Contract welding shops that run their own robots need a six-axis arc welding robot arm for steel frames and brackets. They pay for each stoppage. Torch cables that snag on fixtures cause most of them, and a motor change often ends in a day of reteaching. The 23 mm torch cable must therefore stay clear of the work, and each axis needs a fixed zero reference.

The robot carries its wire feeder and one 300 mm wire spool (ISO 544). Torch, feeder and wire are live during welding; the arm is earthed. Spatter and grinding dust are constant. The robot comes on a stand, but must also fit existing plinths with four M16 threads on a 260 mm square and two 16 mm pins, 204 mm apart and 132 mm left of centre.

The maker is a foundry and machine shop. Its mill takes only short work, its router cannot hold bearing seats, and it cannot cut bevel gears.

| Need | Target or limit |
|---|---|
| Payload | 3 kg, centred 100 mm from the mounting face, 50 mm off its axis |
| Reach, base axis to wrist centre | 1,434 mm |
| Speeds, base to torch | 220, 200, 220, 410, 410, 610°/s |
| Travel | base ±150°, elbow 210°, forearm roll ±135°, torch turn ±180° |
| Repeatability | ±0.1 mm |
| Forearm width | 210 mm |
| Supply | 200 V three-phase, 1.5 kVA |
| Welding current | 350 A at 60 % duty |
| Mass with stand and welding equipment | 250 kg |
| Stand on the floor | 850 × 850 mm |
| Fork tines under the stand | 45 mm thick, 500 mm over both |
| Motor change | no joint opened |
| Encoder battery change | zero positions kept |
| Volume | 3,000 a year |

## Design

## What the reach and the torch ask

I split the reach into a 150 mm shoulder offset, a 614 mm lower arm, and a forearm whose wrist lies 640 mm ahead of the elbow and 200 mm above it: 150 + 614 + √(200² + 640²) = 1,434.5 mm.

The mounting face is 200 mm from the wrist's bend axis and 30 mm off it. The payload's lever is then √(300² + 80²) = 310 mm, or 9.1 N m. The wrist's own 4 kg or so adds about 5 N m. The forearm lies mostly below its roll axis and adds about 3 N m more there. The worst load at the shoulder comes with the arm stretched level. I estimate 445 N m there, still to be tested.

## Cable, elbow and wrist motors

| Question | Chosen | Rejected, and why |
|---|---|---|
| Torch cable | through a hollow roll axis and a hollow wrist | Beside the 182 mm forearm it makes 205 mm, which leaves 5 mm for the slack that 135° of roll and 180° of torch turn need. |
| Elbow drive | motor and reducer on the elbow | A parallel link moves motor and reducer down and takes 9.6 kg × 9.81 × 0.614 m = 58 N m off the shoulder, but locks within 180°; 210° is needed. |
| Wrist motors | across the forearm, 292 and 376 mm behind the bend axis, with belts | A 104 mm motor outside the 66 mm right face reaches 170 mm from the middle; with 97 mm on the left that is 267 mm. |

The cable leaves the feeder through a 44 mm guide tube, arches out of the open forearm and drops through the 42 mm output gear. The narrowest place is the torch insulator, at 36 mm.

## Six drives

S is the base, L the shoulder, U the elbow, R the roll, B the bend and T the torch turn.

| Axis | Motor, reduction | Static need, N m | Rated / peak, N m | Motor rpm at full speed |
|---|---|---|---|---|
| S | 450 W, 80 | none from gravity | 180 / 550 | 2,930 |
| L | 850 W, 89.5 | 445 | 410 / 1,020 | 2,980 |
| U | 450 W, 81 | about 120, estimated | 165 / 410 | 2,970 |
| R | 100 W, 86.2 | about 17 | 19 / 55 | 5,890 |
| B | 100 W, 80 | about 14 | 17 / 39 | 5,470 |
| T | 100 W, 40 | 1.5 | 6 / 15 | 4,070 |

S, L and U use cycloidal reducers whose own bearings carry the joints. Stretched out, the arm tips the S reducer with about 445 + 63 kg × 9.81 × 0.15 m = 540 N m, against 1,666 allowed. The L brake holds 12 × 89.5 = 1,070 N m.

The lower arm is a cast box with 7 mm walls. At its upper cable window the section modulus is about 46 cm³, so the whole 1,020 N m peak gives 22 N/mm² in plain bending. Twist, the window's notch and fatigue must still be worked out.

## Taking the play out of the roll axis

Putting the R motor in line would block the cable. It sits to one side, behind a 50:1 strain wave set, and a 58-tooth pinion drives a 100-tooth ring gear round the passage. The pinion is split. Two springs of 190 N at 30 mm give 11.4 N m, or 19.7 N m at R, which is above the static load, so the teeth stay in contact at rest. A 110 × 145 mm crossed roller bearing carries the forearm.

## Two motions through one wrist

B has a flat 50:1 strain wave set inside the right fork. The T belt ends on the B axis. From there a 15:30 bevel pair, a shaft beside the cable and an 18:90 spur pair turn the flange. As the wrist bends, the controller must turn the T motor four times for each turn of B.

## Pieces and how they are made

| Pieces | Material | Process and its demands |
|---|---|---|
| Base | cast iron | sand cast with cores; its weight never moves |
| Turret, lower arm, elbow, forearm, wrist | aluminium A356 | sand cast, since cores form the closed hollows; 2 mm stock on machined faces |
| Belt covers, cable box cover | aluminium A380 | die cast, as they are open on one side; 2.5 mm walls, 2.5° draft |
| Bearing housings, motor base, pulleys, guide tube | aluminium 6061-T6 | turned; the pulley grooves and the twist housing's ears are milled |
| Input and spur gears | steel 16MnCr5 | hobbed, case hardened, bores or seats ground |
| Shafts, hub, pivot, tool flange | steel 42CrMo4 | turned, running surfaces ground |
| Collar, flywheel, spacer | steel 11SMnPb30 | turned |
| Lids, panels, brackets | sheet steels | laser cut, some bent |
| Stand | steel S235 | laser cut, sawn, welded |
| Spool case and lid | ABS | injection moulded |
| Insulators, guide block | phenolic laminate | turned or sawn |

The lower arm is too long for the mill. The router cuts it, and its two reducer seats are jig ground. Motors, reducers, bearings, belts, torch and feeder are bought, and so is the bevel pair.

## Leads that move, and parts that are live

The main harness rolls round the base pedestal at 118 mm radius, then runs up the lower arm in a 36 mm sleeve. The wrist leads make a turn and a half round the guide tube, which opens and closes as R turns. The power and signal sockets differ in size, so their cables cannot be swapped.

The torch cable has eight 10 mm² copper ropes. At 60 % duty each carries 350 × √0.6 / 8 = 34 A. A 12 mm laminate disc insulates the torch; a plate and bushes insulate the feeder, a block the wire coupling, and a plastic hub the spool.

## Building it and repairing it

The order is stand, base, S reducer, turret with its harness, lower arm, elbow, roll unit, then the forearm with its finished wrist. Leads, covers and welding equipment follow.

S lifts out upward and L and U slide out to the left, each with its input gear. R comes out rearward. B and T come out sideways under the long covers. The brakes sit in the motors, so whatever hangs on the axis must be propped first. Gauge pins then reset zero, 6 mm at S to R and 4 mm at B and T. The battery board has a second socket, so the new pack goes in before the old one comes out.

## Check against the brief

- **Payload:** to be tested. By estimate U, R, B and T hold it within their ratings, R with only 2 N m to spare. At full stretch L needs 445 N m against 410 rated for driving, but holding still there takes 445 / 89.5 = 4.97 N m of its motor's rated 5.39, 8 % to spare on an estimate. The load must be worked out from weighed parts; if a welding cycle's mean passes the rating, L needs a larger motor and reducer. The L motor's heat and its reducer's life must be tested over a welding cycle, with the cable hood below fitted.
- **Reach:** met, 1,434 mm.
- **Speeds:** to be tested. The gearing fits, but the small motors must run at up to 5,890 rpm.
- **Travel:** met, with S ±170°, elbow 235°, R ±150° and T ±200°. R and T have no hard stops; only the controller limits them.
- **Repeatability:** to be tested. At T, 0.05 mm of spur play and 0.03 mm of bevel play come to about 0.1 mm at the contact tip, 69 mm off the axis. At S, each arc minute of reducer play makes 0.42 mm at full reach, so its maker's figure is needed; S may want a closer reducer, T a sprung spur gear.
- **Forearm width:** met, 182 mm.
- **Cable clear of the work:** missed. The cable stays within the forearm's width, but its arch stands about 118 mm above the roll axis, while the beams reach 60 mm at most, so a fixture can still reach it from above. Before release a smooth hood on the two beams must cover the arch. First a trial with the real cable must show how far the arch rises and shifts as B bends and as R and T twist it. From that follow the hood's height and length, its seats on the beams, whose tops slope and beside the arch's crest are walls of only 5 mm, and the cut in B's upward travel, for which the brief sets no figure, that keeps the hood from pinching wrist or cable. The model has neither the hood nor the shorter travel. The cable's life is to be tested, since R and T can twist 0.87 m of cable by 350°.
- **Supply:** 200 V met; 1.5 kVA to be tested over a welding cycle, as the motors total 2,050 W.
- **Welding current and insulation:** to be tested. The torch disc's earthed screw heads stand 4 mm from the live posts, where spatter can bridge them; they need insulating caps, not drawn yet.
- **Mass:** met by estimate, 218 kg without the wire.
- **Stand:** met, 758 × 732 mm, with an opening 58 mm high and 572 mm wide for the tines. It must be bolted down before the robot runs.
- **Plinth and spool:** met, with four holes on a 260 mm square, two 16 mm pin holes 204 mm apart and 132 mm left of centre, and a spool case 313 mm inside.
- **Motor and battery change, zero references:** met, but 0.01 mm of play in L's gauge pin moves the stretched wrist 0.11 mm, so the pins' fits must be worked out.
- **Spatter and dust:** covers and seals are fitted; to be tested.
- **3,000 a year:** casting and moulding suit it; the time for 6,000 jig-ground seats must be worked out; not costed.

One more point stays open: the wire conduit needs slack for the arm's travel, and at rest its bow stands about 1,100 mm behind the base axis. It swings with S and can snag, so it needs a guide that draws it in, which the model lacks.

design.py (build123d, millimetres) builds the pieces and their assembly, and ends with product, the parts list, where each made piece names the folder of its shop programs. Its other words: bodies: what moves as one, the first standing still; joins: how the copies of a body hold; joints: a tree, each at 0 in the pose drawn; holds_by: the pair that keeps a setting, or hand, or load; couples: gears, screws, belts and cables; springs: their two ends; cables: drawn only; order: each copy with the way it comes from, and how far; show: about six seconds of the product at work; yearly: how many are made in a year; spec: the ratings, loads, sizes and flows of such a product; drives: what moves each axis; tools: tool points with their payload; harnesses: wires and cables with their ends, holds and runs, cut to length; tolerances: datums, sizes and fits that matter, by piece. Part 1 of 5:

FILE: design.py
"""Six-axis arc welding robot with a hollow wrist: 3 kg, 1434 mm reach.

Each link has a frame on its own joint: x forward, y left, z up, with the lower arm upright, the forearm level and
the flange looking down. Round pieces are built about z, in the frame of the axis that they sit on.
"""

from collections import namedtuple
from functools import cache
from math import acos, asin, atan2, cos, degrees, hypot, pi, radians, sin, sqrt, tan

from build123d import *


# ================================================================ Features

CUT, KEEP = Mode.SUBTRACT, Mode.INTERSECT
X, Y, Z = Vector(1, 0, 0), Vector(0, 1, 0), Vector(0, 0, 1)
PLUG = 9.728  # pipe thread R 1/8, ISO 7-1
PITCH = {3: 0.5, 4: 0.7, 5: 0.8, 6: 1, 8: 1.25, 10: 1.5, 12: 1.75, 16: 2, 20: 2.5, PLUG: 0.907}
CLEAR = {3: 3.4, 4: 4.5, 5: 5.5, 6: 6.6, 8: 9, 10: 11, 12: 13.5, 16: 18}
COUNTERBORE = {3: 6, 4: 7.5, 5: 9.5, 6: 11, 8: 14, 10: 17}
STOCK = 2  # on the machined faces of castings
LEAD_IN = 0.5
EDGE_BREAK, CAST_EDGE = 0.3, 1  # on the cut edges and on the cast ones that a hand meets
SLIP = 0.03  # a spigot is so much under its bore
NIP = 0.02  # interference of a pressed bearing ring: half of it on small ground seats, twice for needle rings in aluminium
RELIEF, FLOAT = 0.2, 0.5  # gaps at a face that must not seat: behind one bearing, and behind a chain of sizes
SEAL_NIP = 0.2  # rubber-covered seals are so much over their bores

# A machined feature: the middle of its mouth, the way out of it, its size and depth, and how it is cut:
# drill, ream, blind ream, tap, through tap, counterbore, seat (milled), fit (finished to its band), back face (through the bore before it) or face (d is length, width).
Cut = namedtuple("Cut", "at way d depth kind")


def polar(r, angle):
    return r * cos(radians(angle)), r * sin(radians(angle))


def ring(pcd, angles, z, first=0):
    """Points on a pitch circle: a number of them evenly spaced, or one at each angle."""
    if isinstance(angles, int):
        angles = [first + 360 * k / angles for k in range(angles)]
    return [(*polar(pcd / 2, a), z) for a in angles]


def at_y(y, spots):
    return [(x, y, z) for x, z in spots]


def facing(at, way):
    """A frame with its z along way."""
    across = Y if abs(way.X) > 0.99 else X
    return Plane(at, x_dir=across - way * across.dot(way), z_dir=way).location


def point(frame, at):
    return (frame * Pos(*at)).position


def direction(frame, way):
    return point(frame, way) - frame.position


def cuts(points, way, d, depth, kind):
    return [Cut(Vector(p), way, d, depth, kind) for p in points]


def stepped(start, *steps, at=(0, 0)):
    """A stepped bore along z from start; each step is its diameter, the z at which it ends, and its kind."""
    found = []
    for d, end, kind in steps:
        found += cuts([(*at, start)], Z if end < start else -Z, d, abs(end - start), kind)
        start = end
    return found


def moved(frame, features):
    return [c._replace(at=point(frame, c.at), way=direction(frame, c.way)) for c in features]


def band(d):
    """The tolerance of a bore. A press fit is drawn at the middle of its band."""
    return "H7" if d == round(d) else "JS6"


def pilot(c):
    """Diameter and depth of the hole that is drilled before a tap or a reamer."""
    if "tap" in c.kind:
        return round(c.d - PITCH[c.d] + 0.001, 1), c.depth + 2 * PITCH[c.d] * (c.kind == "tap")
    return c.d - (0.2 if c.d < 10 else 0.4), c.depth + (c.kind == "blind ream")


def machine(features):
    """Cuts the features out of the part that is being built."""
    tools = []
    for c in features:
        plane = Plane(facing(c.at, c.way))
        if c.kind == "face":
            tools.append(Solid.make_box(*c.d, c.depth, Plane(plane.location * Pos(-c.d[0] / 2, -c.d[1] / 2, -c.depth))))
            continue
        r = c.d / 2
        side = [(r, 0), (r, -c.depth), (0, -c.depth)]
        if c.kind in ("tap", "blind ream"):
            core, floor = pilot(c)[0] / 2, pilot(c)[1]
            side[2:] = [(core, -c.depth), (core, -floor), (0, -floor - core * tan(radians(20)))]
        if c.kind == "fit":
            side[:1] = [(r + LEAD_IN, 0), (r, -LEAD_IN)]
        half = Face(Wire.make_polygon([plane.from_local_coords((u, 0, v)) for u, v in [(0, 0), *side]]))
        tools.append(Solid.revolve(half, 360, Axis(c.at, c.way)))
    if tools:
        add(tools, mode=CUT)


def grease_port(plug, length):
    """A spot face and a plug's thread, with the drilling behind them."""
    return [plug._replace(at=plug.at + plug.way * 8, d=16, depth=8, kind="seat"), plug, plug._replace(d=8, depth=length, kind="drill")]


def spot_face(at, way, d, depth=STOCK):
    return cuts([Vector(at) + way * depth], way, d, depth, "seat")


def threads(features):
    """The tapped holes of a bought unit."""
    return [{"male": False, "d": c.d, "pitch": PITCH[c.d], "from": c.at, "to": c.at - c.way * c.depth} for c in features if "tap" in c.kind]


class Screws:
    """A set of socket cap screws. points lie under the heads, way points to the driver, grip is what they clamp."""

    # All take medium thread lock, but for the earth, vent, zeroing, hatch and spool case screws; the parts list names plain screws
    sets = []

    def __init__(self, body, frame, points, way, d, length, grip):
        self.body, self.frame, self.points, self.way = body, frame, [Vector(p) for p in points], way
        self.d, self.length, self.grip, self.piece = d, length, grip, f"Screw M{d}x{length}"
        before = sum(len(s.points) for s in Screws.sets if s.piece == self.piece)
        self.copies = [f"{self.piece}-{before + k + 1}" for k in range(len(points))]
        Screws.sets.append(self)

    def holes(self):
        return cuts(self.points, self.way, CLEAR[self.d], self.grip, "drill")

    def sunk(self, depth):
        return cuts([p + self.way * depth for p in self.points], self.way, COUNTERBORE[self.d], depth, "counterbore") + self.holes()

    def taps(self, through=None):
        depth = through or self.length - self.grip + 2 * PITCH[self.d]
        return cuts([p - self.way * self.grip for p in self.points], self.way, self.d, depth, "through tap" if through else "tap")


def corners(points, r=0):
    """The corner circles of an anticlockwise polygon; a point may give its own radius."""
    circles = []
    for a, b, c in zip(points[-1:] + points[:-1], points, points[1:] + points[:1]):
        into, out = (Vector(b[:2]) - Vector(a[:2])).normalized(), (Vector(c[:2]) - Vector(b[:2])).normalized()
        radius = b[2] if len(b) > 2 else r
        centre = Vector(b[:2]) + (out - into).normalized() * (radius / sqrt((1 + into.dot(out)) / 2))
        circles.append((centre.X, centre.Y, radius if into.cross(out).Z > 0 else -radius))
    return circles


def oblong(u0, u1, v0, v1, r=0):
    return corners([(u0, v0), (u1, v0), (u1, v1), (u0, v1)], r)


def straights(circles, grow=0):
    """The straights of a band laid anticlockwise round circles (x, y, r); a negative r is a hollow corner."""
    lines = []
    for (x0, y0, r0), (x1, y1, r1) in zip(circles, circles[1:] + circles[:1]):
        out = Vector(polar(1, degrees(atan2(y1 - y0, x1 - x0) - acos((r0 - r1) / hypot(x1 - x0, y1 - y0)))))
        lines.append((Vector(x0, y0) + out * (r0 + grow), Vector(x1, y1) + out * (r1 + grow)))
    return lines


def outline(circles, plane=Plane.XY, grow=0):
    """A sketch of that band, grown all round by grow."""
    lines = straights(circles, grow)
    with BuildSketch(plane) as sketch:
        with BuildLine():
            for (a, b), (c, d) in zip(lines, lines[1:] + lines[:1]):
                Line(a, b)
                if (c - b).length > 1e-6:
                    TangentArc(b, c, tangent=b - a)
        make_face()
    return sketch.sketch


def across(axis, at):
    """The sketch plane square to an axis: (y, z) on x, (x, z) on y, (x, y) on z."""
    return {"x": Plane.YZ.offset(at), "y": Plane.XZ.offset(-at), "z": Plane.XY.offset(at)}[axis]


def slab(circles, axis, start, end, mode=Mode.ADD, grow=0, edge=(0, 0)):
    """Extrudes an outline along an axis; edge rounds its rims at the start and at the end."""
    way = {"x": X, "y": Y, "z": Z}[axis] * (1 if end > start else -1)
    with BuildPart() as feature:
        extrude(outline(circles, across(axis, start), grow), amount=abs(end - start), dir=way)
        for k, r in zip((0, -1), edge):
            if r:
                fillet(feature.faces().sort_by(Axis((0, 0, 0), way))[k].edges(), r)
    add(feature.part, mode=mode)


def turned(profile, frame=Location(), mode=Mode.ADD):
    """Revolves a profile of (diameter, z) about z; a third figure chamfers that corner, or rounds it if negative."""
    with BuildSketch(Plane.XZ) as half:
        with BuildLine():
            Polyline(*[(p[0] / 2, p[1]) for p in profile], close=True)
        make_face()
        for d, z, size in (p for p in profile if len(p) > 2):
            corner = half.vertices().sort_by_distance((d / 2, z))[0]
            if size > 0:
                chamfer(corner, size)
            else:
                fillet(corner, -size)
    revolve(frame * half.sketch, Axis(frame.position, direction(frame, Z)), mode=mode)


def sleeve(bore, d, z0, z1):
    return [(bore, z0), (d, z0), (d, z1), (bore, z1)]


def boss(at, way, d, length, mode=Mode.ADD):
    turned(sleeve(0, d, 0, length), facing(at, way), mode)


def flowing(rows, axis, mode=Mode.ADD, wall=0, count=14):
    """Lofts rounded oblongs through rows (place, u0, u1, v0, v1, r), eased to even steps; with wall, the room inside."""
    rates = [[(v - u) / (b[0] - a[0]) for u, v in zip(a, b)] for a, b in zip(rows, rows[1:])]
    slopes = [rates[0], *([2 * p * q / (p + q) if p * q > 0 else 0 for p, q in zip(a, b)] for a, b in zip(rates, rates[1:])), rates[-1]]
    sections = []
    for i in range(count):
        at = rows[0][0] + (rows[-1][0] - rows[0][0]) * i / (count - 1)
        k = max(j for j in range(len(rates)) if rows[j][0] <= at)
        h = rows[k + 1][0] - rows[k][0]
        t = (at - rows[k][0]) / h
        row = [(1 + 2 * t) * (1 - t) ** 2 * a + t * (1 - t) ** 2 * h * p + t * t * (3 - 2 * t) * b + t * t * (t - 1) * h * q
               for a, b, p, q in zip(rows[k], rows[k + 1], slopes[k], slopes[k + 1])]
        sections.append(outline(oblong(*row[1:]), across(axis, at), -wall))
    loft(sections, mode=mode)


def blend(part, r):
    """Fillets the seam that the last feature made with the part."""
    fillet(part.edges(Select.NEW), r)


def brink(part, way, level, holes=()):
    """The edges at which the part falls away from its flat faces that look that way at that level: their outline, and their holes of the given diameters."""
    flats = [f for f in part.faces().filter_by(GeomType.PLANE) if f.normal_at().dot(way) > 0.999 and abs(f.center().dot(way) - level * sum(way)) < 0.01]
    beside = {e: f for f in part.faces() if f not in flats for e in f.edges()}
    mouths = [e for f in flats for w in f.inner_wires() for e in w.edges().filter_by(GeomType.CIRCLE) if round(2 * e.radius, 2) in holes]
    return ShapeList(mouths + [e for f in flats for e in f.outer_wire().edges() if e in beside and (e % 0.5).cross(way).dot(beside[e].normal_at(e @ 0.5)) > 0.8])


def gear_teeth(module, teeth, z0, z1, backlash):
    """Cuts involute teeth of 20 degrees into a blank, one of them on +x."""
    r, base = module * teeth / 2, module * teeth / 2 * cos(radians(20))
    root, tip = r - 1.25 * module, r + 1.1 * module
    roll = lambda radius: tan(acos(base / radius)) - acos(base / radius)
    half = lambda radius: degrees((pi - 2 * backlash) * module / (4 * r) + roll(r) - roll(max(radius, base)))
    flank = lambda radius, side, turn=0: polar(radius, side * half(radius) + turn)
    with BuildLine() as tooth:
        for side in (1, -1):
            ThreePointArc(*[flank(radius, side) for radius in (max(root, base), r, tip)])
            if base > root:
                Line(flank(root, side), flank(base, side))
        Line(flank(tip, -1), flank(tip, 1))
        Line(flank(root, 1), flank(root, -1, 360 / teeth))
    wheel = Wire([edge.rotate(Axis.Z, 360 * k / teeth) for k in range(teeth) for edge in tooth.edges()])
    extrude(Pos(0, 0, z0) * Face(Wire.make_circle(tip + module), [wheel]), amount=z1 - z0, dir=Z, mode=CUT, clean=False)


def meshed(angle, teeth, own):
    """How far a gear of own teeth is turned to mesh, when it lies at that angle from its mate."""
    return angle + 180 + (180 + angle * teeth) / own


def keyway(shaft, z0, z1, mode=CUT):
    """A hub's keyway on +x, or the key itself."""
    width, over = KEYS[shaft]
    slab(oblong(0, shaft / 2 + over - (0 if mode == CUT else 0.2), -width / 2, width / 2), "z", z0, z1, mode)


def belt_span(belt, small, large):
    """The distance between two pulleys, from the numbers of teeth."""
    free, step = BELT_PITCH * (belt - (small + large) / 2), BELT_PITCH * (large - small) / pi
    return (free + sqrt(free ** 2 - 2 * step ** 2)) / 4


# ================================================================ Sizes

# ---- Skeleton and pose
SHOULDER_X, SHOULDER_Z = 150, 450
ARM_LENGTH, ELBOW_RISE, FOREARM_LENGTH = 614, 200, 640
WRIST_OFFSET, WRIST_LENGTH = 30, 200
POSE_L, POSE_U, POSE_B = -8, -3.5, 10.5
PLATE_T, SKID_H, SKID_T, SKID_W = 16, 58, 8, 80

BASE = Pos(0, 0, SKID_H + PLATE_T)
ARM = BASE * Pos(SHOULDER_X, 0, SHOULDER_Z) * Rot(0, POSE_L, 0)
ELBOW = ARM * Pos(0, 0, ARM_LENGTH) * Rot(0, -POSE_U, 0)
FORE = ELBOW * Pos(0, 0, ELBOW_RISE)
WRIST_AT = Pos(FOREARM_LENGTH, 0, 0)
WRIST = FORE * WRIST_AT * Rot(0, -POSE_B, 0)
TOOL_AT = Pos(WRIST_OFFSET, 0, -WRIST_LENGTH)
TOOL = WRIST * TOOL_AT

SHEET, COVER_WALL, COVER_LUG = 2, 2.5, 4
BACKLASH, TWIST_BACKLASH = 0.04, 0.025  # of the module, on each gear
HOME_PIN, WRIST_HOME_PIN = 6, 4  # with an axis at zero, a gauge pin enters a reamed hole in each of its two links
SEALING_RING, GREASE_SCREW_L = (6.2, 10, 1), 6
KEYS = {8: (3, 1.4), 16: (5, 2.3), 19: (6, 2.8)}  # shaft: key width, depth in the hub; all 8 mm shafts take the small servo motors' key

# ---- Floor plate
PLATE_REAR, PLATE_FRONT, PLATE_HALF = -450, 308, 340
SKID_Y = 326
ANCHORS = cuts([(x, 26, SKID_T / 2) for x in (-330, 330)], Z, 14, SKID_T, "drill")  # the stand is bolted to the floor with four M12 before the robot runs
PLATE_HOLES = {18: [(230, 310), (282, 262), (276, 230), (225, 226), (266, 187), (240, 155), (156, 188), (195, 120), (203, -137), (124, -172), (159, -204),
                    (247, -172), (274, -208), (235, -247), (280, -251), (-79, -203), (-171, -169), (-208, -166), (-214, -203), (-205, -251), (-170, -244),
                    (-380, -275), (-324, -305), (-376, -106)],
               12: [(177, 245), (62, 308), (171, 92), (215, -11), (282, 93), (174, -118), (284, -117), (68, -308), (-152, -308), (189, 175)]}

# ---- Servo motors: z = 0 on the flange, the shaft toward +z, sockets toward -x
Servo = namedtuple("Servo", "square plate length spigot pcd screw shaft out")
LARGE_SERVO = Servo(130, 12, 195, 110, 145, 8, 19, 35)
MEDIUM_SERVO = Servo(100, 10, 145, 80, 115, 6, 16, 25)
ROLL_SERVO = Servo(60, 6, 88, 50, 70, 5, 8, 25)
WRIST_SERVO = Servo(40, 8, 104, 30, 46, 4, 8, 20)
SERVO_SPIGOT = 2.5

# ---- Cycloidal reducers: z = 0 on the carrier's face
Reducer = namedtuple("Reducer", "flange body carrier z0 z1 module pinion wheel")
S_RV = Reducer(190, 160, 135, 20, 40, 1.25, 20, 40)
L_RV = Reducer(159, 136, 118, 21, 41, 1, 21, 47)  # 89.5 to 1: 2980 rpm at 200 degrees a second
U_RV = Reducer(145, 124, 105, 20, 38, 1, 21, 42)  # 81 to 1: 2970 rpm at 220 degrees a second
RV_LENGTH, RV_CASE_Z, RV_GEAR, RV_PINS, CARRIER_BORE = 65, 8, (56, 64), 40, 34
CARRIER_O_RING, WAY_O_RING, O_CORD, O_GROOVE = 44, 12, 2, (2.7, 1.6)  # bores, cord, and the groove's width and depth
# Liquid sealant closes the other faces of the grease rooms, the input gears' screws and the long covers; it is not drawn
MOTOR_WALL = 30  # from the motor's flange to the carrier, at S and L
INPUT_SLEEVE, INPUT_SEAL = 30, (30, 47, 7)
INPUT_SEAL_Z = 5
LONG_INPUT, SHORT_INPUT, INPUT_FACE = 95, 55, 10

S_MOTOR_Z, L_MOTOR_Y, U_CARRIER_Y = 215, 5, -110
S_AXIS = facing((0, 0, S_MOTOR_Z), -Z)  # in the turret
S_UNIT = S_AXIS * Pos(0, 0, MOTOR_WALL)
L_AXIS = facing((SHOULDER_X, L_MOTOR_Y, SHOULDER_Z), -Y)
L_UNIT = L_AXIS * Pos(0, 0, MOTOR_WALL)
L_CASE = facing((0, L_MOTOR_Y - MOTOR_WALL, 0), -Y)  # in the lower arm
U_CARRIER = facing((0, U_CARRIER_Y, ARM_LENGTH), Y)
U_CASE = facing((0, U_CARRIER_Y, 0), Y)  # in the elbow
U_AXIS = facing((0, 0, 0), -Y) * Rot(0, 0, 90)
U_INPUT = facing((0, 0, ARM_LENGTH), -Y)  # in the lower arm
MOTOR_SEAT = stepped(4, (INPUT_SEAL[1], INPUT_SEAL_Z + INPUT_SEAL[2], "fit"))

# ---- Stops: a buffer sleeve on a hardened pin, two thirds of which are pressed into the casting
BUFFER_BORE, BUFFER_D, BUFFER_L, STOP_PIN, STOP_BOSS = 19.4, 30, 16, (20, 50), 42
S_BUFFER = (-175, 0, 164)
S_DOG = [(146, -32), (165, -13, 14), (182, -13, 4), (182, 13, 4), (165, 13, 14), (146, 32)]
L_BUFFERS = [(SHOULDER_X + x, -43, SHOULDER_Z + z) for x, z in (polar(105, 260), polar(105, 225))]
L_STOP = [(0, 20), (*polar(116, 64), 3), (0, 126, 60), (*polar(116, 124), 3)]
U_BUFFERS = at_y(-72, [polar(90, 14), polar(90, 101)])
L_STOP_Y, L_HOME_R, U_DOG_Y, U_DOG_R = -47, 112, -76, 93


def pin_seats(points, way):
    return cuts(points, way, STOP_PIN[0] - 2 * NIP, STOP_PIN[1] - BUFFER_L, "fit")


# ---- Tie saddles of the harness and of the welding leads: body, link, foot, the way up from it, and the way of the bundle
LOOP_R = 118  # of the harness round the pedestal
SADDLE_H, SADDLE_GRIP, CONDUIT_D, CLIP_BAND, CLIP_EAR = 10, 3, 37, 1.5, 27
BASE_FLOOR, TRAY_FLOOR, TRAY_TOP, TURRET_UNDER = 16, 183, 262, 180
Saddle = namedtuple("Saddle", "body link at way along")
SADDLES = {name: Saddle(body, link, Vector(at), way, Vector(along).normalized()) for name, body, link, at, way, along in (
    ("base", "base", BASE, (*polar(LOOP_R, 165), BASE_FLOOR), Z, polar(1, 75)),
    ("loop", "turret", BASE, (*polar(LOOP_R, 143), TURRET_UNDER), -Z, polar(1, 233)),
    ("tray", "turret", BASE, (-104, -114, TRAY_FLOOR + 8), Z, polar(1, -50)),
    ("well", "turret", BASE, (-52, 74, S_MOTOR_Z + STOCK), Z, X),
    ("box", "elbow", ELBOW, (120, -135, 100), -Y, (3, 0, 2.7)),
    ("room", "elbow", ELBOW, (96, -76, 238), -X, (0, 5, 2)),
    ("pocket", "elbow", ELBOW, (100, 22, 47), -X, Y),
    ("roll", "elbow", ELBOW, (73, 20, 92), -X, Y),
    ("lid", "turret", BASE, (-112, -126, TRAY_TOP + SHEET), Z, (4, -1, 0)),
    ("arm low", "lower arm", ARM, (22, -169, 250), -Y, Z),
    ("arm high", "lower arm", ARM, (22, -167, 400), -Y, Z),
    ("arm head", "lower arm", ARM, (0, -138, ARM_LENGTH - 16), -Y, (-5, 0, 2)))}
SADDLE_SCREWS = {name: Screws(s.body, s.link, [s.at + s.way * SADDLE_GRIP], s.way, 5, 10, SADDLE_GRIP) for name, s in SADDLES.items()}

# ---- Base
FOOT, FOOT_T, FOOT_HOLES, FOOT_WASHER = 300, 20, 260, 4
DRUM_TOP, PANEL_X, BOX_HALF, BOX_TOP = 166, -235, 125, 135
PEDESTAL_TOP = S_MOTOR_Z - MOTOR_WALL - S_RV.z1
DRUM = [(0, 10), (298.4, 10), (293.6, 143), (291.6, 144), (290.6, DRUM_TOP + STOCK), (0, DRUM_TOP + STOCK)]
DRUM_ROOM = [(0, 100), (150, 100, -5), (154, PEDESTAL_TOP + STOCK), (194, PEDESTAL_TOP + STOCK), (194, 96, -10), (172, 80, -10), (172, BASE_FLOOR, -6), (284, BASE_FLOOR, -6),
             (277, DRUM_TOP + 30), (0, DRUM_TOP + 30)]
PEDESTAL_ROOM = [(0, -25), (146, -25), (148, 0), (144, 91, -10), (0, 91)]
BOX_PLAN = corners([(PANEL_X - STOCK - 3, -BOX_HALF, 10), (-156, -BOX_HALF, 10), (-150, -103, 10), (-80, -103, 4), (-80, 103, 4), (-150, 103, 10), (-156, BOX_HALF, 10), (PANEL_X - STOCK - 3, BOX_HALF, 10)])
BOX_MOUTH, BOX_THROAT = oblong(-96, 96, 12, 124, 6), oblong(-96, 96, BASE_FLOOR + 3, 124, 10)
PANEL_Z, PANEL_T, SOCKET_Y, BATTERY_Y = 68, 4, (-76, -28), 56
PANEL = facing((PANEL_X, 0, PANEL_Z), X)  # x to the left, y up, z into the base
HATCH = PANEL * Pos(BATTERY_Y, 0, -PANEL_T)
SOCKET_PITCH = (103, 83)  # of the screws of a size 16 B housing for power, and of a size 10 B for signals
SOCKETS = [PANEL * Pos(y, 0, -PANEL_T) * Rot(0, 0, a) for y, a in zip(SOCKET_Y, (0, 180))]  # their levers look away from each other
BOARD_SIZE, BOARD_T, BOARD_V, BOARD_HOLE, STANDOFF = (60, 36), 1.6, 29, 25, 8
BOARD = HATCH * Pos(0, BOARD_V, STANDOFF)
CELLS, CELLS_V, STRAP_T, STRAP_W, STRAP_NIP = (52, 29, 15), -21, 1, 30, 0.2

FOOT_SCREWS = Screws("base", BASE, ring(FOOT_HOLES * sqrt(2), 4, FOOT_T + FOOT_WASHER, 45), Z, 16, 40, FOOT_T + FOOT_WASHER)
S_CASE_SCREWS = Screws("base", BASE * S_UNIT, ring(175, 16, S_RV.z0), -Z, 8, 35, S_RV.z1 - S_RV.z0)
PANEL_SCREWS = Screws("base", BASE * PANEL, [(u, v, -PANEL_T) for u in (-107, 107) for v in (-46, 46)], -Z, 5, 12, PANEL_T)
EARTH_X, EARTH_WASHER, EARTH_LUG = -205, 0.6, 1  # one screw takes the supply's earth alone, the other the motors'
EARTH_SEATS = [Vector(EARTH_X, y, 29) for y in (2, 22)]
EARTH_SCREWS = Screws("base", BASE, [p - X * (EARTH_WASHER + EARTH_LUG) for p in EARTH_SEATS], -X, 5, 10, EARTH_WASHER + EARTH_LUG)
SOCKET_SCREWS = Screws("base", BASE * PANEL, [(y + u, v / 2, -PANEL_T - 4) for y, pitch in zip(SOCKET_Y, SOCKET_PITCH) for u in (-16, 16) for v in (-pitch, pitch)], -Z, 4, 8, 4)
HATCH_SCREWS = Screws("base", BASE * HATCH, [(u, v, -PANEL_T) for u in (-22, 22) for v in (-53, 53)], -Z, 3, 8, PANEL_T)
STRAP_SCREWS = Screws("base", BASE * HATCH, [(0, CELLS_V + v, STRAP_NIP + STRAP_T) for v in (-23, 23)], Z, 3, 5, STRAP_T)
BOARD_SCREWS = Screws("base", BASE * BOARD, [(u, 0, BOARD_T) for u in (-BOARD_HOLE, BOARD_HOLE)], Z, 3, 6, BOARD_T)
STANDOFFS = [(u, BOARD_V, 0) for u in (-BOARD_HOLE, BOARD_HOLE)]
S_DRAIN = Cut(Vector(-97, 5, 107), -X, PLUG, 23, "through tap")
DRAIN_D, DRAIN_LENGTH, GROMMET_HOLE = 13, 155, 16  # a pipe leads the old grease out through the panel
DRAIN = facing(S_DRAIN.at, S_DRAIN.way)
FOOT_PINS, FOOT_PIN, FOOT_PIN_SHANK = [(102, 132, 0), (-102, 132, 0)], 16, 12
RIM_PCD, RIM_Z, S_HOME_ANGLE = 298, (168, 188), 75
BASE_CUTS = [
    *cuts([(-45, 0, -STOCK)], -Z, (480, 400), STOCK, "face"),
    *cuts([(PANEL_X - 6, 0, PANEL_Z)], -X, (340, 220), 6, "face"),
    *cuts([(0, 0, DRUM_TOP + STOCK)], Z, (380, 380), STOCK, "face"),
    *stepped(PEDESTAL_TOP + STOCK, (200, PEDESTAL_TOP, "seat"), (S_RV.body, 118, "fit")),
    *spot_face(S_BUFFER, Z, STOP_BOSS + 4), *pin_seats([S_BUFFER], Z), *cuts(ring(RIM_PCD, [S_HOME_ANGLE], DRUM_TOP), Z, HOME_PIN, 10, "blind ream"),
    *cuts([p - Z * FOOT_SCREWS.grip for p in FOOT_SCREWS.points], -Z, CLEAR[16], FOOT_T, "drill"),
    *cuts(FOOT_PINS, -Z, FOOT_PIN, FOOT_T, "ream"), *cuts([(132, -100, 0)], -Z, 12, FOOT_T, "ream"),
    *moved(S_UNIT, S_CASE_SCREWS.taps()), *moved(PANEL, PANEL_SCREWS.taps()), *SADDLE_SCREWS["base"].taps(BASE_FLOOR), S_DRAIN,
    *(c for p in EARTH_SEATS for c in spot_face(p, -X, 19)), *EARTH_SCREWS.taps()]

# ---- Turret
TURRET_DISC = [(0, TURRET_UNDER), (280, TURRET_UNDER, -4), (284, RIM_Z[0]), (312, RIM_Z[0]), (312, RIM_Z[1], -4), (270, RIM_Z[1]), (0, RIM_Z[1])]
TURRET_TUB = [(0, 185), (280, 185), (280, 188.5), (258, 190, -8), (232, 296, -14), (0, 296)]
TURRET_NECK = [(186, 10, 137, -84, 84, 56), (235, 14, 153, -100, 116, 52), (285, 28, 182, -80, 132, 42), (335, 52, 207, -41, 120, 26), (380, 66, 227, -40, 64, 18),
               (420, 70, 239, -40, 30, 14), (452, 70, 243, -40, 18, 12)]  # z, x from, x to, y from, y to, corner
SHOULDER_D, SHOULDER_FACE, SHOULDER_BACK = 196, -42, 24
TRAY_FRONT, SIDE_Y, SIDE_WALL = -82, -170, -112
WING_ANGLE, WING_LENGTH = 27, 92
WING_END = (TRAY_FRONT - polar(WING_LENGTH + 12, WING_ANGLE)[0], SIDE_Y + polar(WING_LENGTH + 12, WING_ANGLE)[1])
TRAY_PLAN = [(-40, SIDE_Y, 8), (-40, 114, 8), (-196, 114, 24), (-246, -4, 170), (*WING_END, 24), (TRAY_FRONT, SIDE_Y, 8)]
SIDE_BOX = [(TRAY_FRONT, TRAY_FLOOR, 0), (38, TRAY_FLOOR, 14), (85, 262, 14), (79, 296, 14), (12, 332, 18), (-66, TRAY_TOP, 10), (TRAY_FRONT, TRAY_TOP, 0)]
SIDE_ROOM = corners([(-90, 191), (14, 191), (18, 216), (40, 222), (56, 256), (54, 280), (68, 296), (80, 324), (38, 346), (22, 300), (-4, 298), (-56, 254), (-90, 254)], 5)
WING = Pos(TRAY_FRONT, SIDE_Y, 0) * Rot(0, 0, -WING_ANGLE)
MOTOR_WELL = oblong(-150, 70, -94, 94, 56)
SPOOL_PAD_Y = 172
DOG_ANGLES = range(-60, 61, 10)

S_CARRIER_SCREWS = Screws("turret", BASE * S_UNIT, ring(104, [a + b for a in range(0, 360, 90) for b in (-30, 30)], -18), -Z, 10, 35, 18)
S_MOTOR_SCREWS = Screws("turret", BASE * S_AXIS, ring(MEDIUM_SERVO.pcd, 4, -MEDIUM_SERVO.plate, 45), -Z, 6, 20, MEDIUM_SERVO.plate)
MOTOR_BASE_D, MOTOR_BASE_FLANGE, MOTOR_BASE_SEAT = 140, 178, 20
MOTOR_BASE_SCREWS = Screws("turret", BASE * S_AXIS, ring(160, 12, MOTOR_BASE_SEAT + 6.5, 15), Z, 8, 20, 6.5)
L_CARRIER_SCREWS = Screws("turret", BASE * L_UNIT, ring(86, 8, -15, 22.5), -Z, 10, 35, 15)
L_MOTOR_SCREWS = Screws("turret", BASE * L_AXIS, ring(LARGE_SERVO.pcd, 4, -LARGE_SERVO.plate, 45), -Z, 8, 25, LARGE_SERVO.plate)
S_GEAR_SCREW = Screws("S rotor", BASE * S_AXIS, [(0, 0, LONG_INPUT)], Z, 6, 80, LONG_INPUT - MEDIUM_SERVO.out)
L_GEAR_SCREW = Screws("L rotor", BASE * L_AXIS, [(0, 0, LONG_INPUT)], Z, 6, 70, LONG_INPUT - LARGE_SERVO.out)
LID_SCREWS = Screws("turret", BASE, [(x, y, TRAY_TOP + SHEET) for x, y in ((-94, -153), (-176, -109), (-218, 0), (-186, 102), (-94, 105))], Z, 5, 10, SHEET)
SIDE_SCREWS = Screws("turret", BASE, at_y(SIDE_Y - SHEET, [(9, 313), (70, 268), (32, 203)]), -Y, 6, 12, SHEET)
WING_SCREWS = Screws("turret", BASE * WING, at_y(-SHEET, [(u, z) for u in (-26, -80) for z in (203, 238)]), -Y, 5, 8, SHEET)
RATING_PLATE, RATING_PLATE_AT, HOLE_PLUG, HOLE_PLUG_AT = (38, 90, 0.8), (-180, 14), 10, (-2, 285)
BRACKET_T = 6
BRACKET_SCREWS = Screws("turret", BASE, at_y(SPOOL_PAD_Y + BRACKET_T, [(x, z) for x in (-28, 52) for z in (250, 305)]), Y, 10, 25, BRACKET_T)
SIDE_CLIP = facing((20, SIDE_WALL, 255), -Y) * Rot(0, 0, 155)
SIDE_CLIP_SCREW = Screws("turret", BASE * SIDE_CLIP, [(CLIP_EAR, 0, 2 * CLIP_BAND)], Z, 6, 12, 2 * CLIP_BAND)
S_FILLER = Cut(Vector(0, 57, S_MOTOR_Z), Z, PLUG, MOTOR_WALL, "through tap")
L_VENT = Cut(Vector(SHOULDER_X, -12, SHOULDER_Z + 95), Z, PLUG, 10, "tap")
TURRET_CUTS = [
    *cuts([(-190, -28, TRAY_TOP + 40)], Z, (2 * (190 + TRAY_FRONT), 380), 40, "face"),
    *cuts([(0, SIDE_Y - STOCK, 260)], -Y, (260, 240), STOCK, "face"),
    *cuts([(12, SPOOL_PAD_Y + STOCK, 278)], Y, (200, 180), STOCK, "face"),
    *moved(S_AXIS, [*stepped(MOTOR_BASE_SEAT + STOCK, (MOTOR_BASE_FLANGE + 2, MOTOR_BASE_SEAT, "seat"), (MOTOR_BASE_D, MOTOR_BASE_SEAT - 10, "fit")), *MOTOR_BASE_SCREWS.taps()]),
    *moved(L_AXIS, [*stepped(-STOCK, (168, 0, "seat"), (LARGE_SERVO.spigot, 4, "fit")), *MOTOR_SEAT, *L_MOTOR_SCREWS.taps()]),
    *moved(L_UNIT, [*stepped(5, (L_RV.carrier, 0, "fit")), *L_CARRIER_SCREWS.sunk(11)]), *grease_port(L_VENT, 78),
    *cuts(ring(RIM_PCD, DOG_ANGLES, RIM_Z[0]), -Z, 6, RIM_Z[1] - RIM_Z[0], "through tap"),  # for the dogs that narrow the S travel
    *cuts(ring(RIM_PCD, [S_HOME_ANGLE], RIM_Z[0]), -Z, HOME_PIN, RIM_Z[1] - RIM_Z[0], "ream"), *cuts([(SHOULDER_X, SHOULDER_FACE + 1, SHOULDER_Z + L_HOME_R)], -Y, HOME_PIN, 15, "ream"),
    *(c for p in L_BUFFERS for c in spot_face(p, -Y, STOP_BOSS + 2, 8)), *pin_seats(L_BUFFERS, -Y),
    *LID_SCREWS.taps(), *SIDE_SCREWS.taps(), *BRACKET_SCREWS.taps(), *moved(WING, WING_SCREWS.taps(6)),
    *moved(SIDE_CLIP, SIDE_CLIP_SCREW.taps()), *SADDLE_SCREWS["loop"].taps(11), *SADDLE_SCREWS["tray"].taps(), *SADDLE_SCREWS["well"].taps()]

# ---- Spool case: z = 0 on the bracket
SPOOL_X, SPOOL_Z = -190, 505
SPOOL = facing((SPOOL_X, SPOOL_PAD_Y + BRACKET_T, SPOOL_Z), Y)
CASE_D, CASE_BACK, CASE_SEAM, CASE_FRONT, CASE_WALL, AXLE_D, AXLE_FOOT = 330, 22, 92, 162, 3, 50, 24
SPOOL_Z0, SPOOL_WIDTH, SPOOL_BORE, SPOOL_PIN_R = 28, 103, 50.5, 44.5  # spool D 300 of ISO 544
SPOOL_BRACKET = corners([(-48, 230, 10), (72, 230, 10), (72, 325, 10), (-100, 480, 60), (-150, 575, 60), (-350, 684, 10), (-424, 586, 15), (-380, 562, 6), (-398, 530, 6), (-200, 385, 80)])
GUIDE_AT, GUIDE_ANGLE = (-362, 640), 32
GUIDE = Pos(GUIDE_AT[0], SPOOL_PAD_Y + BRACKET_T, GUIDE_AT[1]) * Rot(0, -GUIDE_ANGLE, 0)
AXLE_SCREW = Screws("turret", BASE * SPOOL, [(0, 0, -BRACKET_T)], -Z, 12, 30, BRACKET_T)
CASE_SCREWS = Screws("turret", BASE * SPOOL, ring(76, 3, CASE_WALL), Z, 5, 8, CASE_WALL)
GUIDE_SCREWS = Screws("turret", BASE * GUIDE, at_y(-BRACKET_T, [(-12, 0), (12, 0)]), -Y, 6, 20, BRACKET_T)
GUIDE_BLOCK, GUIDE_Y, GUIDE_THREAD = (44, 60, 20), 45, 12
TIP_WASHER = (6.4, 18, 1.6)
TIP_SCREW = Screws("turret", BASE, at_y(SPOOL_PAD_Y - TIP_WASHER[2], [(-402, 591)]), -Y, 6, 8, TIP_WASHER[2])  # shuts a second place for the guide
KNOB_STUD = 16
# The wire conduit is about 2 m long, for the 1440 mm between its ends and the bends at them with the arm right down; at rest its slack stands in a bow behind the robot
CONDUIT_BOW = [((-620, 205, 830), (-10, -1.5, 1.5)), ((-940, 140, 830), (-10, -2.5, 0)), ((-1100, 75, 985), (0, -3, 10)), ((-950, 20, 1145), (10, -1.5, 1.5))]  # place, heading

# ---- Lower arm
ARM_ROWS = [(18, -62, 62, -100, -68, 14), (70, -66, 66, -134, -66, 18), (130, -60, 60, -160, -70, 20), (210, -54, 54, -170, -82, 20), (330, -51, 51, -170, -90, 20),
            (450, -52, 52, -166, -88, 20), (515, -54, 54, -154, -93, 18), (555, -56, 56, -142, -106, 13), (604, -56, 56, -135, -109, 10)]  # z, x from, x to, y from, y to, corner
ARM_WALL, HUB_FACE, HEAD_FACE = 7, 20, 4
ARM_HUB = [(0, HUB_FACE - STOCK), (178, HUB_FACE - STOCK), (175, 66, -5), (138, 68, -4), (122, 82, -10), (0, 82)]  # about the L reducer
ARM_HEAD = [(0, -30), (124, -30, -9), (128, HEAD_FACE + STOCK), (0, HEAD_FACE + STOCK)]  # about the U reducer
WINDOW_W, ARM_WINDOWS = 58, [(72, 168), (440, 548)]
L_CASE_SCREWS = Screws("lower arm", ARM * L_CASE, ring(147, [a + b for a in (0, 180) for b in (-22, -11, 0, 11, 22)] + [230, 252, 264, 276, 288, 310], 61), Z, 6, 35, 61 - L_RV.z1)
U_CARRIER_SCREWS = Screws("lower arm", ARM * U_CARRIER, ring(70, [a + b for a in (0, 180) for b in (-36, 0, 36)], -19), -Z, 10, 35, 19)
CLIP_PAD, CLIP_HEAD, CLIP_NUT = -151, -162, 5
ARM_CLIPS = [facing((0, CLIP_PAD, z), Y) * Rot(0, 0, 180) for z in (192, 396)]
ARM_CLIP_SCREWS = Screws("lower arm", ARM, [point(at, (CLIP_EAR, 0, CLIP_HEAD - CLIP_PAD)) for at in ARM_CLIPS], -Y, 6, 20, CLIP_PAD - CLIP_HEAD)
L_FILLER = Cut(Vector(0, -48, 82), Z, PLUG, 9, "through tap")
U_FILLER = Cut(Vector(0, -36, -30), -Z, PLUG, 30, "through tap")
ARM_CUTS = [
    *moved(L_CASE, [*stepped(HUB_FACE - STOCK, (184, HUB_FACE, "seat"), (L_RV.flange + 2, L_RV.z1, "seat"), (L_RV.body, 56, "fit")), *L_CASE_SCREWS.sunk(30), L_FILLER]),
    *moved(U_CARRIER, [*stepped(HEAD_FACE + STOCK + 4, (134, HEAD_FACE, "seat"), (U_RV.carrier, 0, "fit"), (CARRIER_BORE, -1, "seat")), *U_CARRIER_SCREWS.sunk(13), U_FILLER]),
    *cuts([(0, L_STOP_Y, L_HOME_R), (0, U_DOG_Y, ARM_LENGTH - U_DOG_R)], Y, HOME_PIN, 9, "blind ream"),
    *ARM_CLIP_SCREWS.sunk(9), *(c for name, wall in (("arm low", ARM_WALL), ("arm high", ARM_WALL), ("arm head", None))
      for c in cuts([SADDLES[name].at - Y * 3], -Y, 26, 3, "seat") + SADDLE_SCREWS[name].taps(wall))]

# ---- Roll unit: z = 0 on the elbow's front face, pointing forward
CASE_X0, CASE_X1 = 75, 155
CASE_REAR = CASE_X0 - CASE_X1
ROLL_MODULE, ROLL_TEETH, PINION_TEETH, PINION_ANGLE = 1.5, 100, 58, -42
PINION_AT = polar(ROLL_MODULE * (ROLL_TEETH + PINION_TEETH) / 2, PINION_ANGLE)
ROLL = facing((CASE_X1, 0, ELBOW_RISE), X)
ROLL_DRIVE = ROLL * Pos(*PINION_AT)
ROLL_PINION = ROLL_DRIVE * Rot(0, 0, meshed(PINION_ANGLE, ROLL_TEETH, PINION_TEETH))
ROLL_BEARING, FRONT_SEAL, REAR_SEAL, MOTOR_SEAL = (110, 145, 16), (130, 142, 7), (110, 122, 6), (8, 18, 5)
B6906, B6905 = (30, 47, 9), (25, 42, 9)
ROLL_BORE, ROLL_PILOT, ROLL_SPIGOT, ROLL_FACE, ROLL_PCD = 80, 84, 164, 25, 96
ROLL_BEARING_Z, ROLL_GEAR, PINION_FACE, SCISSOR_FACE = -7, (-33, -18), (-27, -18), (-32, -27)
DRIVE_SPIGOT, DRIVE_REAR, ROLL_MOTOR_Z = 94, -88, -103
GASKET_SHEET, GASKET = 0.5, 0.4  # as cut, and as squeezed
WAVE_RATIO, SPLINE_D, CUP_D = 50, 60, 43  # strain wave set of size 17, at R
ROLL_SPLINE, ROLL_CUP_Z = (-85.5, -79), -57.5
SCISSOR_BORE, SCISSOR_SEAT, MOTOR_PLATE_D = 40, 39.95, 92
PINION_SEATS = [size[0] + NIP / 2 for size in (B6906, B6905)]
SPRING_R, SPRING_SPAN, SPRING_Z, SPRING_PIN, POST_NECK = 30, 32, -37, (5, 25), 3.4
SPRING_WIRE, SPRING_D = 1.8, 9  # 28.6 N/mm and 190 N each: 11.4 N m on the pinion, 19.7 at R
DRIVE_PINS = [(s * SPRING_R, s * SPRING_SPAN / 2) for s in (1, -1)]
SCISSOR_PINS = [(x, -y) for x, y in DRIVE_PINS]
TUBE_D, TUBE_SEAT, TUBE_BORE, TUBE_Z, LEAD_D = 50, 50.08, 44, (-84, 85), 9
SEAL_FLANGE_PCD, SEAL_FLANGE_FACE, R_HOME_ANGLE = 155, 23, 45

ROLL_HOUSING_SCREWS = Screws("elbow", ELBOW * ROLL, ring(180, 8, 4.5), Z, 6, 16, 4.5)
SEAL_FLANGE_SCREWS = Screws("elbow", ELBOW * ROLL, ring(SEAL_FLANGE_PCD, 8, 18.5, 22.5), Z, 4, 16, 7.5)
RING_GEAR_SCREWS = Screws("forearm", ELBOW * ROLL, ring(ROLL_PCD, 5, -19, 18), -Z, 6, 20, 12)
FOREARM_SCREWS = Screws("forearm", ELBOW * ROLL, ring(ROLL_PCD, 10, -19), -Z, 6, 55, 19 + ROLL_FACE)
DRIVE_SCREWS = Screws("elbow", ELBOW * ROLL_DRIVE, ring(105, 6, DRIVE_REAR, PINION_ANGLE + 30), -Z, 5, 16, CASE_REAR - DRIVE_REAR)
ROLL_SPLINE_SCREWS = Screws("elbow", ELBOW * ROLL_DRIVE, ring(54, 8, ROLL_SPLINE[0]), -Z, 3, 12, ROLL_SPLINE[1] - ROLL_SPLINE[0])
ROLL_CUP_SCREWS = Screws("R pinion", ELBOW * ROLL_PINION, ring(20, 6, ROLL_CUP_Z - 2.5), -Z, 4, 8, 2.5)
ROLL_PLATE_SCREWS = Screws("elbow", ELBOW * ROLL_DRIVE, ring(79, 4, ROLL_MOTOR_Z, 22.5), -Z, 5, 25, DRIVE_REAR - ROLL_MOTOR_Z)
ROLL_MOTOR_SCREWS = Screws("elbow", ELBOW * ROLL_DRIVE, ring(ROLL_SERVO.pcd, 4, ROLL_MOTOR_Z - ROLL_SERVO.plate, 45), -Z, 5, 14, ROLL_SERVO.plate)
ROLL_WAVE_SCREW = Screws("R rotor", ELBOW * ROLL_DRIVE, [(0, 0, ROLL_MOTOR_Z + ROLL_SERVO.out + 2)], Z, 4, 8, 2)

# ---- Elbow casing
LOBE = (PINION_AT[0], ELBOW_RISE + PINION_AT[1])
ELBOW_FRONT = [(-62, -8, 10), (-24, -8, 10), (44, -38, -60), (86, 34, 12), (128, 48, -20), (*LOBE, 62), (128, 206, -26), (0, ELBOW_RISE, 101)]  # y, z, r
ELBOW_SIDE = corners([(16, -90, 0), (CASE_X1, 44, 110), (CASE_X1, 330, 0), (16, 330, 0)])
ELBOW_CREST = corners([(-122, 255), (56, 255), (56, 308), (-54, 308)], 3)
ELBOW_WEB = [(0, 0, 79), (84, -13, 10), (84, 96, 8), (40, 92, -20), (*U_BUFFERS[1][::2], 18)]
ELBOW_FACE, WEB_BACK, CABLE_BOX_Y, CABLE_BOX_H = -72, -20, -140, 54
CABLE_BOX = corners([(CASE_X0, 106), (121, 54), (CASE_X1, 88), (CASE_X1, 262), (CASE_X0, 262)], 15)
SLEEVE_D, SLEEVE_AT, SLEEVE_ANGLE = 45, (98, 80), 42
FEEDER_MOUNT, MOUNT_Y = corners([(-162, 44), (-70, -8), (-30, 76), (-162, 76)], 6), (-58, -22)
CABLE_ROOM = [(-118, 128, 10), (-10, 128, 10), (*LOBE, -61), (79, 200, 10), (0, ELBOW_RISE, 87), (-118, 240, 10)]
LEAD_GROOVE = corners([(-14, 31, 24), (125, 31, 4), (125, 56, 4), (60, 58, 20), (14, 78, 20), (8, 130, 4), (-14, 130, 4)])  # to the U and R motors
REAR_COVER = [(-130, 115, 8), (16, 115, 8), (*LOBE, -59.5), (92, 189, 8), (0, ELBOW_RISE, 99.5), (-130, 252, 8)]
U_CASE_SCREWS = Screws("elbow", ELBOW * U_CASE, ring(135, 16, U_RV.z0), -Z, 6, 30, U_RV.z1 - U_RV.z0)
U_MOTOR_SCREWS = Screws("elbow", ELBOW * U_AXIS, S_MOTOR_SCREWS.points, -Z, 6, 20, MEDIUM_SERVO.plate)
U_GEAR_SCREW = Screws("U rotor", ARM * U_INPUT, [(0, 0, SHORT_INPUT)], Z, 6, 40, SHORT_INPUT - MEDIUM_SERVO.out)
REAR_SCREWS = Screws("elbow", ELBOW * ROLL, ring(187, [10, 55, 100], CASE_REAR - SHEET) + [(y, z, CASE_REAR - SHEET) for y, z in ((-75, 73), (-133, 35), (-133, -66), (-92, -88))], -Z, 4, 12, SHEET)
BOX_SPOTS = [(97, 255.5), (133, 255.5), (136, 78)]
BOX_SCREWS = Screws("elbow", ELBOW, at_y(CABLE_BOX_Y - COVER_LUG, BOX_SPOTS), -Y, 4, 10, COVER_LUG)
FEEDER_BOX, FEEDER_PLATE_T = (-125, 40, 150, 246), 6  # x from, x to, z from, z to
INSULATOR_T, BUSH_HOLE, BUSH_COLLAR = 3, 8.5, (15, 2)  # the feeder is live: a plate and four bushes part it from its bracket
FEEDER_SEAT = FEEDER_BOX[2] - INSULATOR_T
MOUNT_LUGS = at_y(MOUNT_Y[0], [(-146, 76), (-80, 76)])  # for the user's equipment
MOUNT_SCREWS = Screws("elbow", ELBOW, at_y(MOUNT_Y[1] + FEEDER_PLATE_T, [(-145, 60), (-96, 60), (-96, 26)]), Y, 6, 16, FEEDER_PLATE_T)
FEEDER_GRIP = INSULATOR_T + FEEDER_PLATE_T + BUSH_COLLAR[1]
FEEDER_SCREWS = Screws("elbow", ELBOW, [(x, y, FEEDER_BOX[2] - FEEDER_GRIP) for x in (-112, -76) for y in (6, 23)], -Z, 6, 20, FEEDER_GRIP)
R_FILLER = Cut(Vector(131, 0, 308), Z, PLUG, 32, "through tap")
R_VENT = Cut(point(ROLL_DRIVE, (34, 0, 0)), X, PLUG, 16, "through tap")
# A setting pin holds the sprung gear in line with the pinion while they go into mesh, and is pulled out through the vent
SETTING_HOLE = cuts([point(ROLL_PINION.inverse(), R_VENT.at) + Z * SCISSOR_FACE[0]], -Z, 4, PINION_FACE[1] - SCISSOR_FACE[0], "ream")
U_VENT = Cut(Vector(-68, -36, -30), -X, PLUG, 10, "tap")
USER_THREADS = [*cuts(MOUNT_LUGS, -Y, 6, 12, "tap"), *cuts([(100, y, 308) for y in (-35, 35)], Z, 8, 12, "tap"), *cuts([(CASE_X1 - 6, -84, 273)], X, 6, 10, "tap")]
ELBOW_CUTS = [
    *cuts([(CASE_X0 - STOCK, 0, 230)], -X, (380, 247), STOCK, "face"),
    *cuts([(115, CABLE_BOX_Y - STOCK, 160)], -Y, (300, 300), STOCK, "face"),
    *moved(U_CASE, [*stepped(U_RV.z1 - 6, (154, U_RV.z1, "seat"), (U_RV.body, RV_LENGTH + 2, "fit")), *U_CASE_SCREWS.taps()]),
    *moved(U_AXIS, [*stepped(-STOCK, (140, 0, "seat"), (MEDIUM_SERVO.spigot, 4, "fit")), *MOTOR_SEAT, *U_MOTOR_SCREWS.taps()]),
    *moved(ROLL, [*stepped(STOCK, (198, 0, "seat"), (ROLL_SPIGOT, -14, "fit")), *stepped(-36, (REAR_SEAL[1], -45, "fit")), *ROLL_HOUSING_SCREWS.taps()[:-1], ROLL_HOUSING_SCREWS.taps(18)[-1], *REAR_SCREWS.taps()]),
    *moved(ROLL_DRIVE, [*stepped(CASE_REAR - STOCK, (126, CASE_REAR, "seat"), (DRIVE_SPIGOT, -62, "fit")), *stepped(-16, (B6905[1], RELIEF - 6, "fit"), (30, 0, "seat")), *DRIVE_SCREWS.taps()]),
    *spot_face(U_BUFFERS[0], -Y, BUFFER_D + 1, 8), *pin_seats(U_BUFFERS, -Y), *cuts([(0, ELBOW_FACE + 1, -U_DOG_R)], -Y, HOME_PIN, 13, "ream"),
    *USER_THREADS, *BOX_SCREWS.taps(), *MOUNT_SCREWS.taps(), R_FILLER, R_VENT, *grease_port(U_VENT, 30), *(c for name in ("box", "room", "pocket", "roll") for c in SADDLE_SCREWS[name].taps())]

# ---- Forearm
BEAM_REAR, BEAM_KNEE = (240, -48, 48), 337
RIGHT_BEAM, LEFT_BEAM = ([BEAM_REAR, (BEAM_KNEE, 104, 200), (FOREARM_LENGTH, 0, r), (BEAM_KNEE - 14, 200, -200)] for r in (50, 60))
RIGHT_FACE, LEFT_FACE, RIGHT_COVER_H, LEFT_COVER_H = 66, 80, 19, 17
RIGHT_INNER, LEFT_INNER, CHANNEL, CHANNEL_FLOOR, BEAM_WALL = 43, 65, 29, -22, 5
BEAM_RIM = 11  # width and depth of the rim that takes a cover's screws; it runs unbroken from root to pivot, which feed it as it freezes
FORK_RELIEF, FORK_PAD = 2, 88  # the fork is cast wider than the two faced pads that the wrist goes in between
RIGHT_CAST, LEFT_CAST = RIGHT_INNER + FORK_RELIEF, LEFT_INNER + FORK_RELIEF
FOREARM_ROOT = CASE_X1 + ROLL_FACE
FOREARM_ROWS = [(186, -62, 63, -62, 62, 58), (212, -63, 71, -66, 51, 40), (245, -64, 77, -70, 41, 18), (320, -64, 78, -70, 35, 9), (400, -64, 78, -60, 28, 8), (492, -64, 78, -50, 19, 8)]
CHANNEL_PLAN = corners([(250, -55, 8), (288, -55, 20), (393, -CHANNEL, 20), (730, -CHANNEL, 1), (730, LEFT_CAST, 1), (600, LEFT_CAST, 20), (490, CHANNEL, 20), (393, CHANNEL, 20), (288, 55, 20), (250, 55, 8)])
WRIST_SWEEP = corners([(515, -110), (730, -110), (730, 80), (586, 80), (586, 14), (558, -18)], 8)
BELT_PITCH, BELT_W, BELT_OUT, MOTOR_Z = 4.5, 6, 25.5, -54  # the belts run BELT_OUT from their motors' flanges
B_BELT, T_BELT = (158, 20, 32), (207, 15, 60)  # teeth of belt, motor pulley and driven pulley
B_MOTOR_X, T_MOTOR_X = (FOREARM_LENGTH - sqrt(belt_span(*belt) ** 2 - MOTOR_Z ** 2) for belt in (B_BELT, T_BELT))
B_BELT_Y, T_BELT_Y = 75.5, 87

B_MOTOR = facing((B_MOTOR_X, BELT_OUT - B_BELT_Y, MOTOR_Z), -Y)
T_MOTOR = facing((T_MOTOR_X, T_BELT_Y - BELT_OUT, MOTOR_Z), Y)
MOTOR_PLATE_T, MOTOR_PLATE_SLOT, MOTOR_SHELF, PULLEY_FLOOR = 3, 35, 8, 4
BELT_TOOTH = [(-1.3, 0), (0, 1.7), (1.3, 0)]  # an arc
GROOVE_DEPTH, GROOVE_ROOT, GROOVE_TIP, GROOVE_MOUTH, CORD = 1.8, 1.35, 0.45, 3.66, 0.4  # of the pulleys, for round teeth S4.5M; the belt's cords lie CORD above their tips


def cover_spots(beam):
    """The ten screws round a long cover."""
    lines = straights(beam, -6.5)
    spots = [(beam[0][0] - beam[0][2] + 6.5, beam[0][1]), (beam[2][0] + beam[2][2] - 6.5, 0)]
    for (a, b), places in zip(lines, ([304], [409, 502, 600], [590, 492, 399], [293])):
        spots += [(x, a.Y + (b.Y - a.Y) * (x - a.X) / (b.X - a.X)) for x in places]
    return spots


RIGHT_SPOTS, LEFT_SPOTS = cover_spots(RIGHT_BEAM), cover_spots(LEFT_BEAM)
RIGHT_SCREWS = Screws("forearm", FORE, at_y(-RIGHT_FACE - COVER_LUG, RIGHT_SPOTS), -Y, 4, 10, COVER_LUG)
LEFT_SCREWS = Screws("forearm", FORE, at_y(LEFT_FACE + COVER_LUG, LEFT_SPOTS), Y, 4, 10, COVER_LUG)
B_PLATE_SCREWS, T_PLATE_SCREWS = (Screws("forearm", FORE * at, ring(2 * MOTOR_PLATE_SLOT, 2, MOTOR_PLATE_T), Z, 4, 10, MOTOR_PLATE_T) for at in (B_MOTOR, T_MOTOR))
B_MOTOR_SCREWS, T_MOTOR_SCREWS = (Screws("forearm", FORE * at, ring(WRIST_SERVO.pcd, 4, MOTOR_PLATE_T, 45), Z, 4, 8, MOTOR_PLATE_T) for at in (B_MOTOR, T_MOTOR))
B_PULLEY_SCREW, T_PULLEY_SCREW = (Screws(body, FORE * at, [(0, 0, WRIST_SERVO.out + PULLEY_FLOOR)], Z, 4, 10, PULLEY_FLOOR) for body, at in (("B rotor", B_MOTOR), ("T rotor", T_MOTOR)))
PORT = Pos(212, 0, 63)
PORT_SCREWS = Screws("forearm", FORE * PORT, ring(28, 2, SHEET, 90), Z, 4, 8, SHEET)
HOME_LUG, HOME_FACE, B_HOME = (642, -64), 56, (12, -57)
HOME_SCREW = Screws("forearm", FORE, at_y(-HOME_FACE, [HOME_LUG]), -Y, 6, 8, 0)  # shuts the thread for a zeroing sensor

# ---- Wrist pivots: z runs outward from the forearm's middle
RIGHT, LEFT = facing((0, 0, 0), -Y), facing((0, 0, 0), Y)
B6812, B6811, B6902, B688, B6804 = (60, 78, 10), (55, 72, 9), (15, 28, 7), (8, 16, 5), (20, 32, 7)
NA4902, NA4901 = (15, 28, 13), (12, 24, 13)
B71812 = (*B6812, 25)  # with its contact angle; back to back, the two bear 42 apart
HUB_SEAT, PIVOT_SEAT, INPUT_SEAT, BALL_SEAT, SMALL_BORE, WAVE_SEAT = B6812[0] + NIP, B6811[0] + NIP, B6902[0] + NIP / 2, B6804[0] + NIP / 2, B688[1] - NIP / 2, 12.05
RIGHT_CHEEK, LEFT_CHEEK, PASSAGE = RIGHT_INNER - 0.5, LEFT_INNER - 0.5, 25
RIGHT_BEARING_Z, LEFT_BEARING_Z, HUB_FLOOR, BEND_SEAT, BEND_SPLINE = 45, 67, 48.5, 59, (57, 63)
BEND_SPLINE_D, BEND_SPLINE_PCD, BEND_CUP_D, BEND_CUP_BOSS, BEND_WAVE = 70, 62, 52, (32, 2.5), (57.3, 62.5)  # ultra-flat strain wave set of size 20
CUP_ROOM, HUB_BEARING_Z, BEND_DECK = 1, HUB_FLOOR - 3, 69  # the cup flexes free of the hub, and is centred on the bearing that stands out of its floor
HUB_PILOT, PIVOT_PILOT, BEND_FLANGE, INPUT_BEARING_Z, BEND_SHAFT_END, PIVOT_Z, BEVEL_END = 16, 24, 95, 62.5, 73, (62, 82), 88
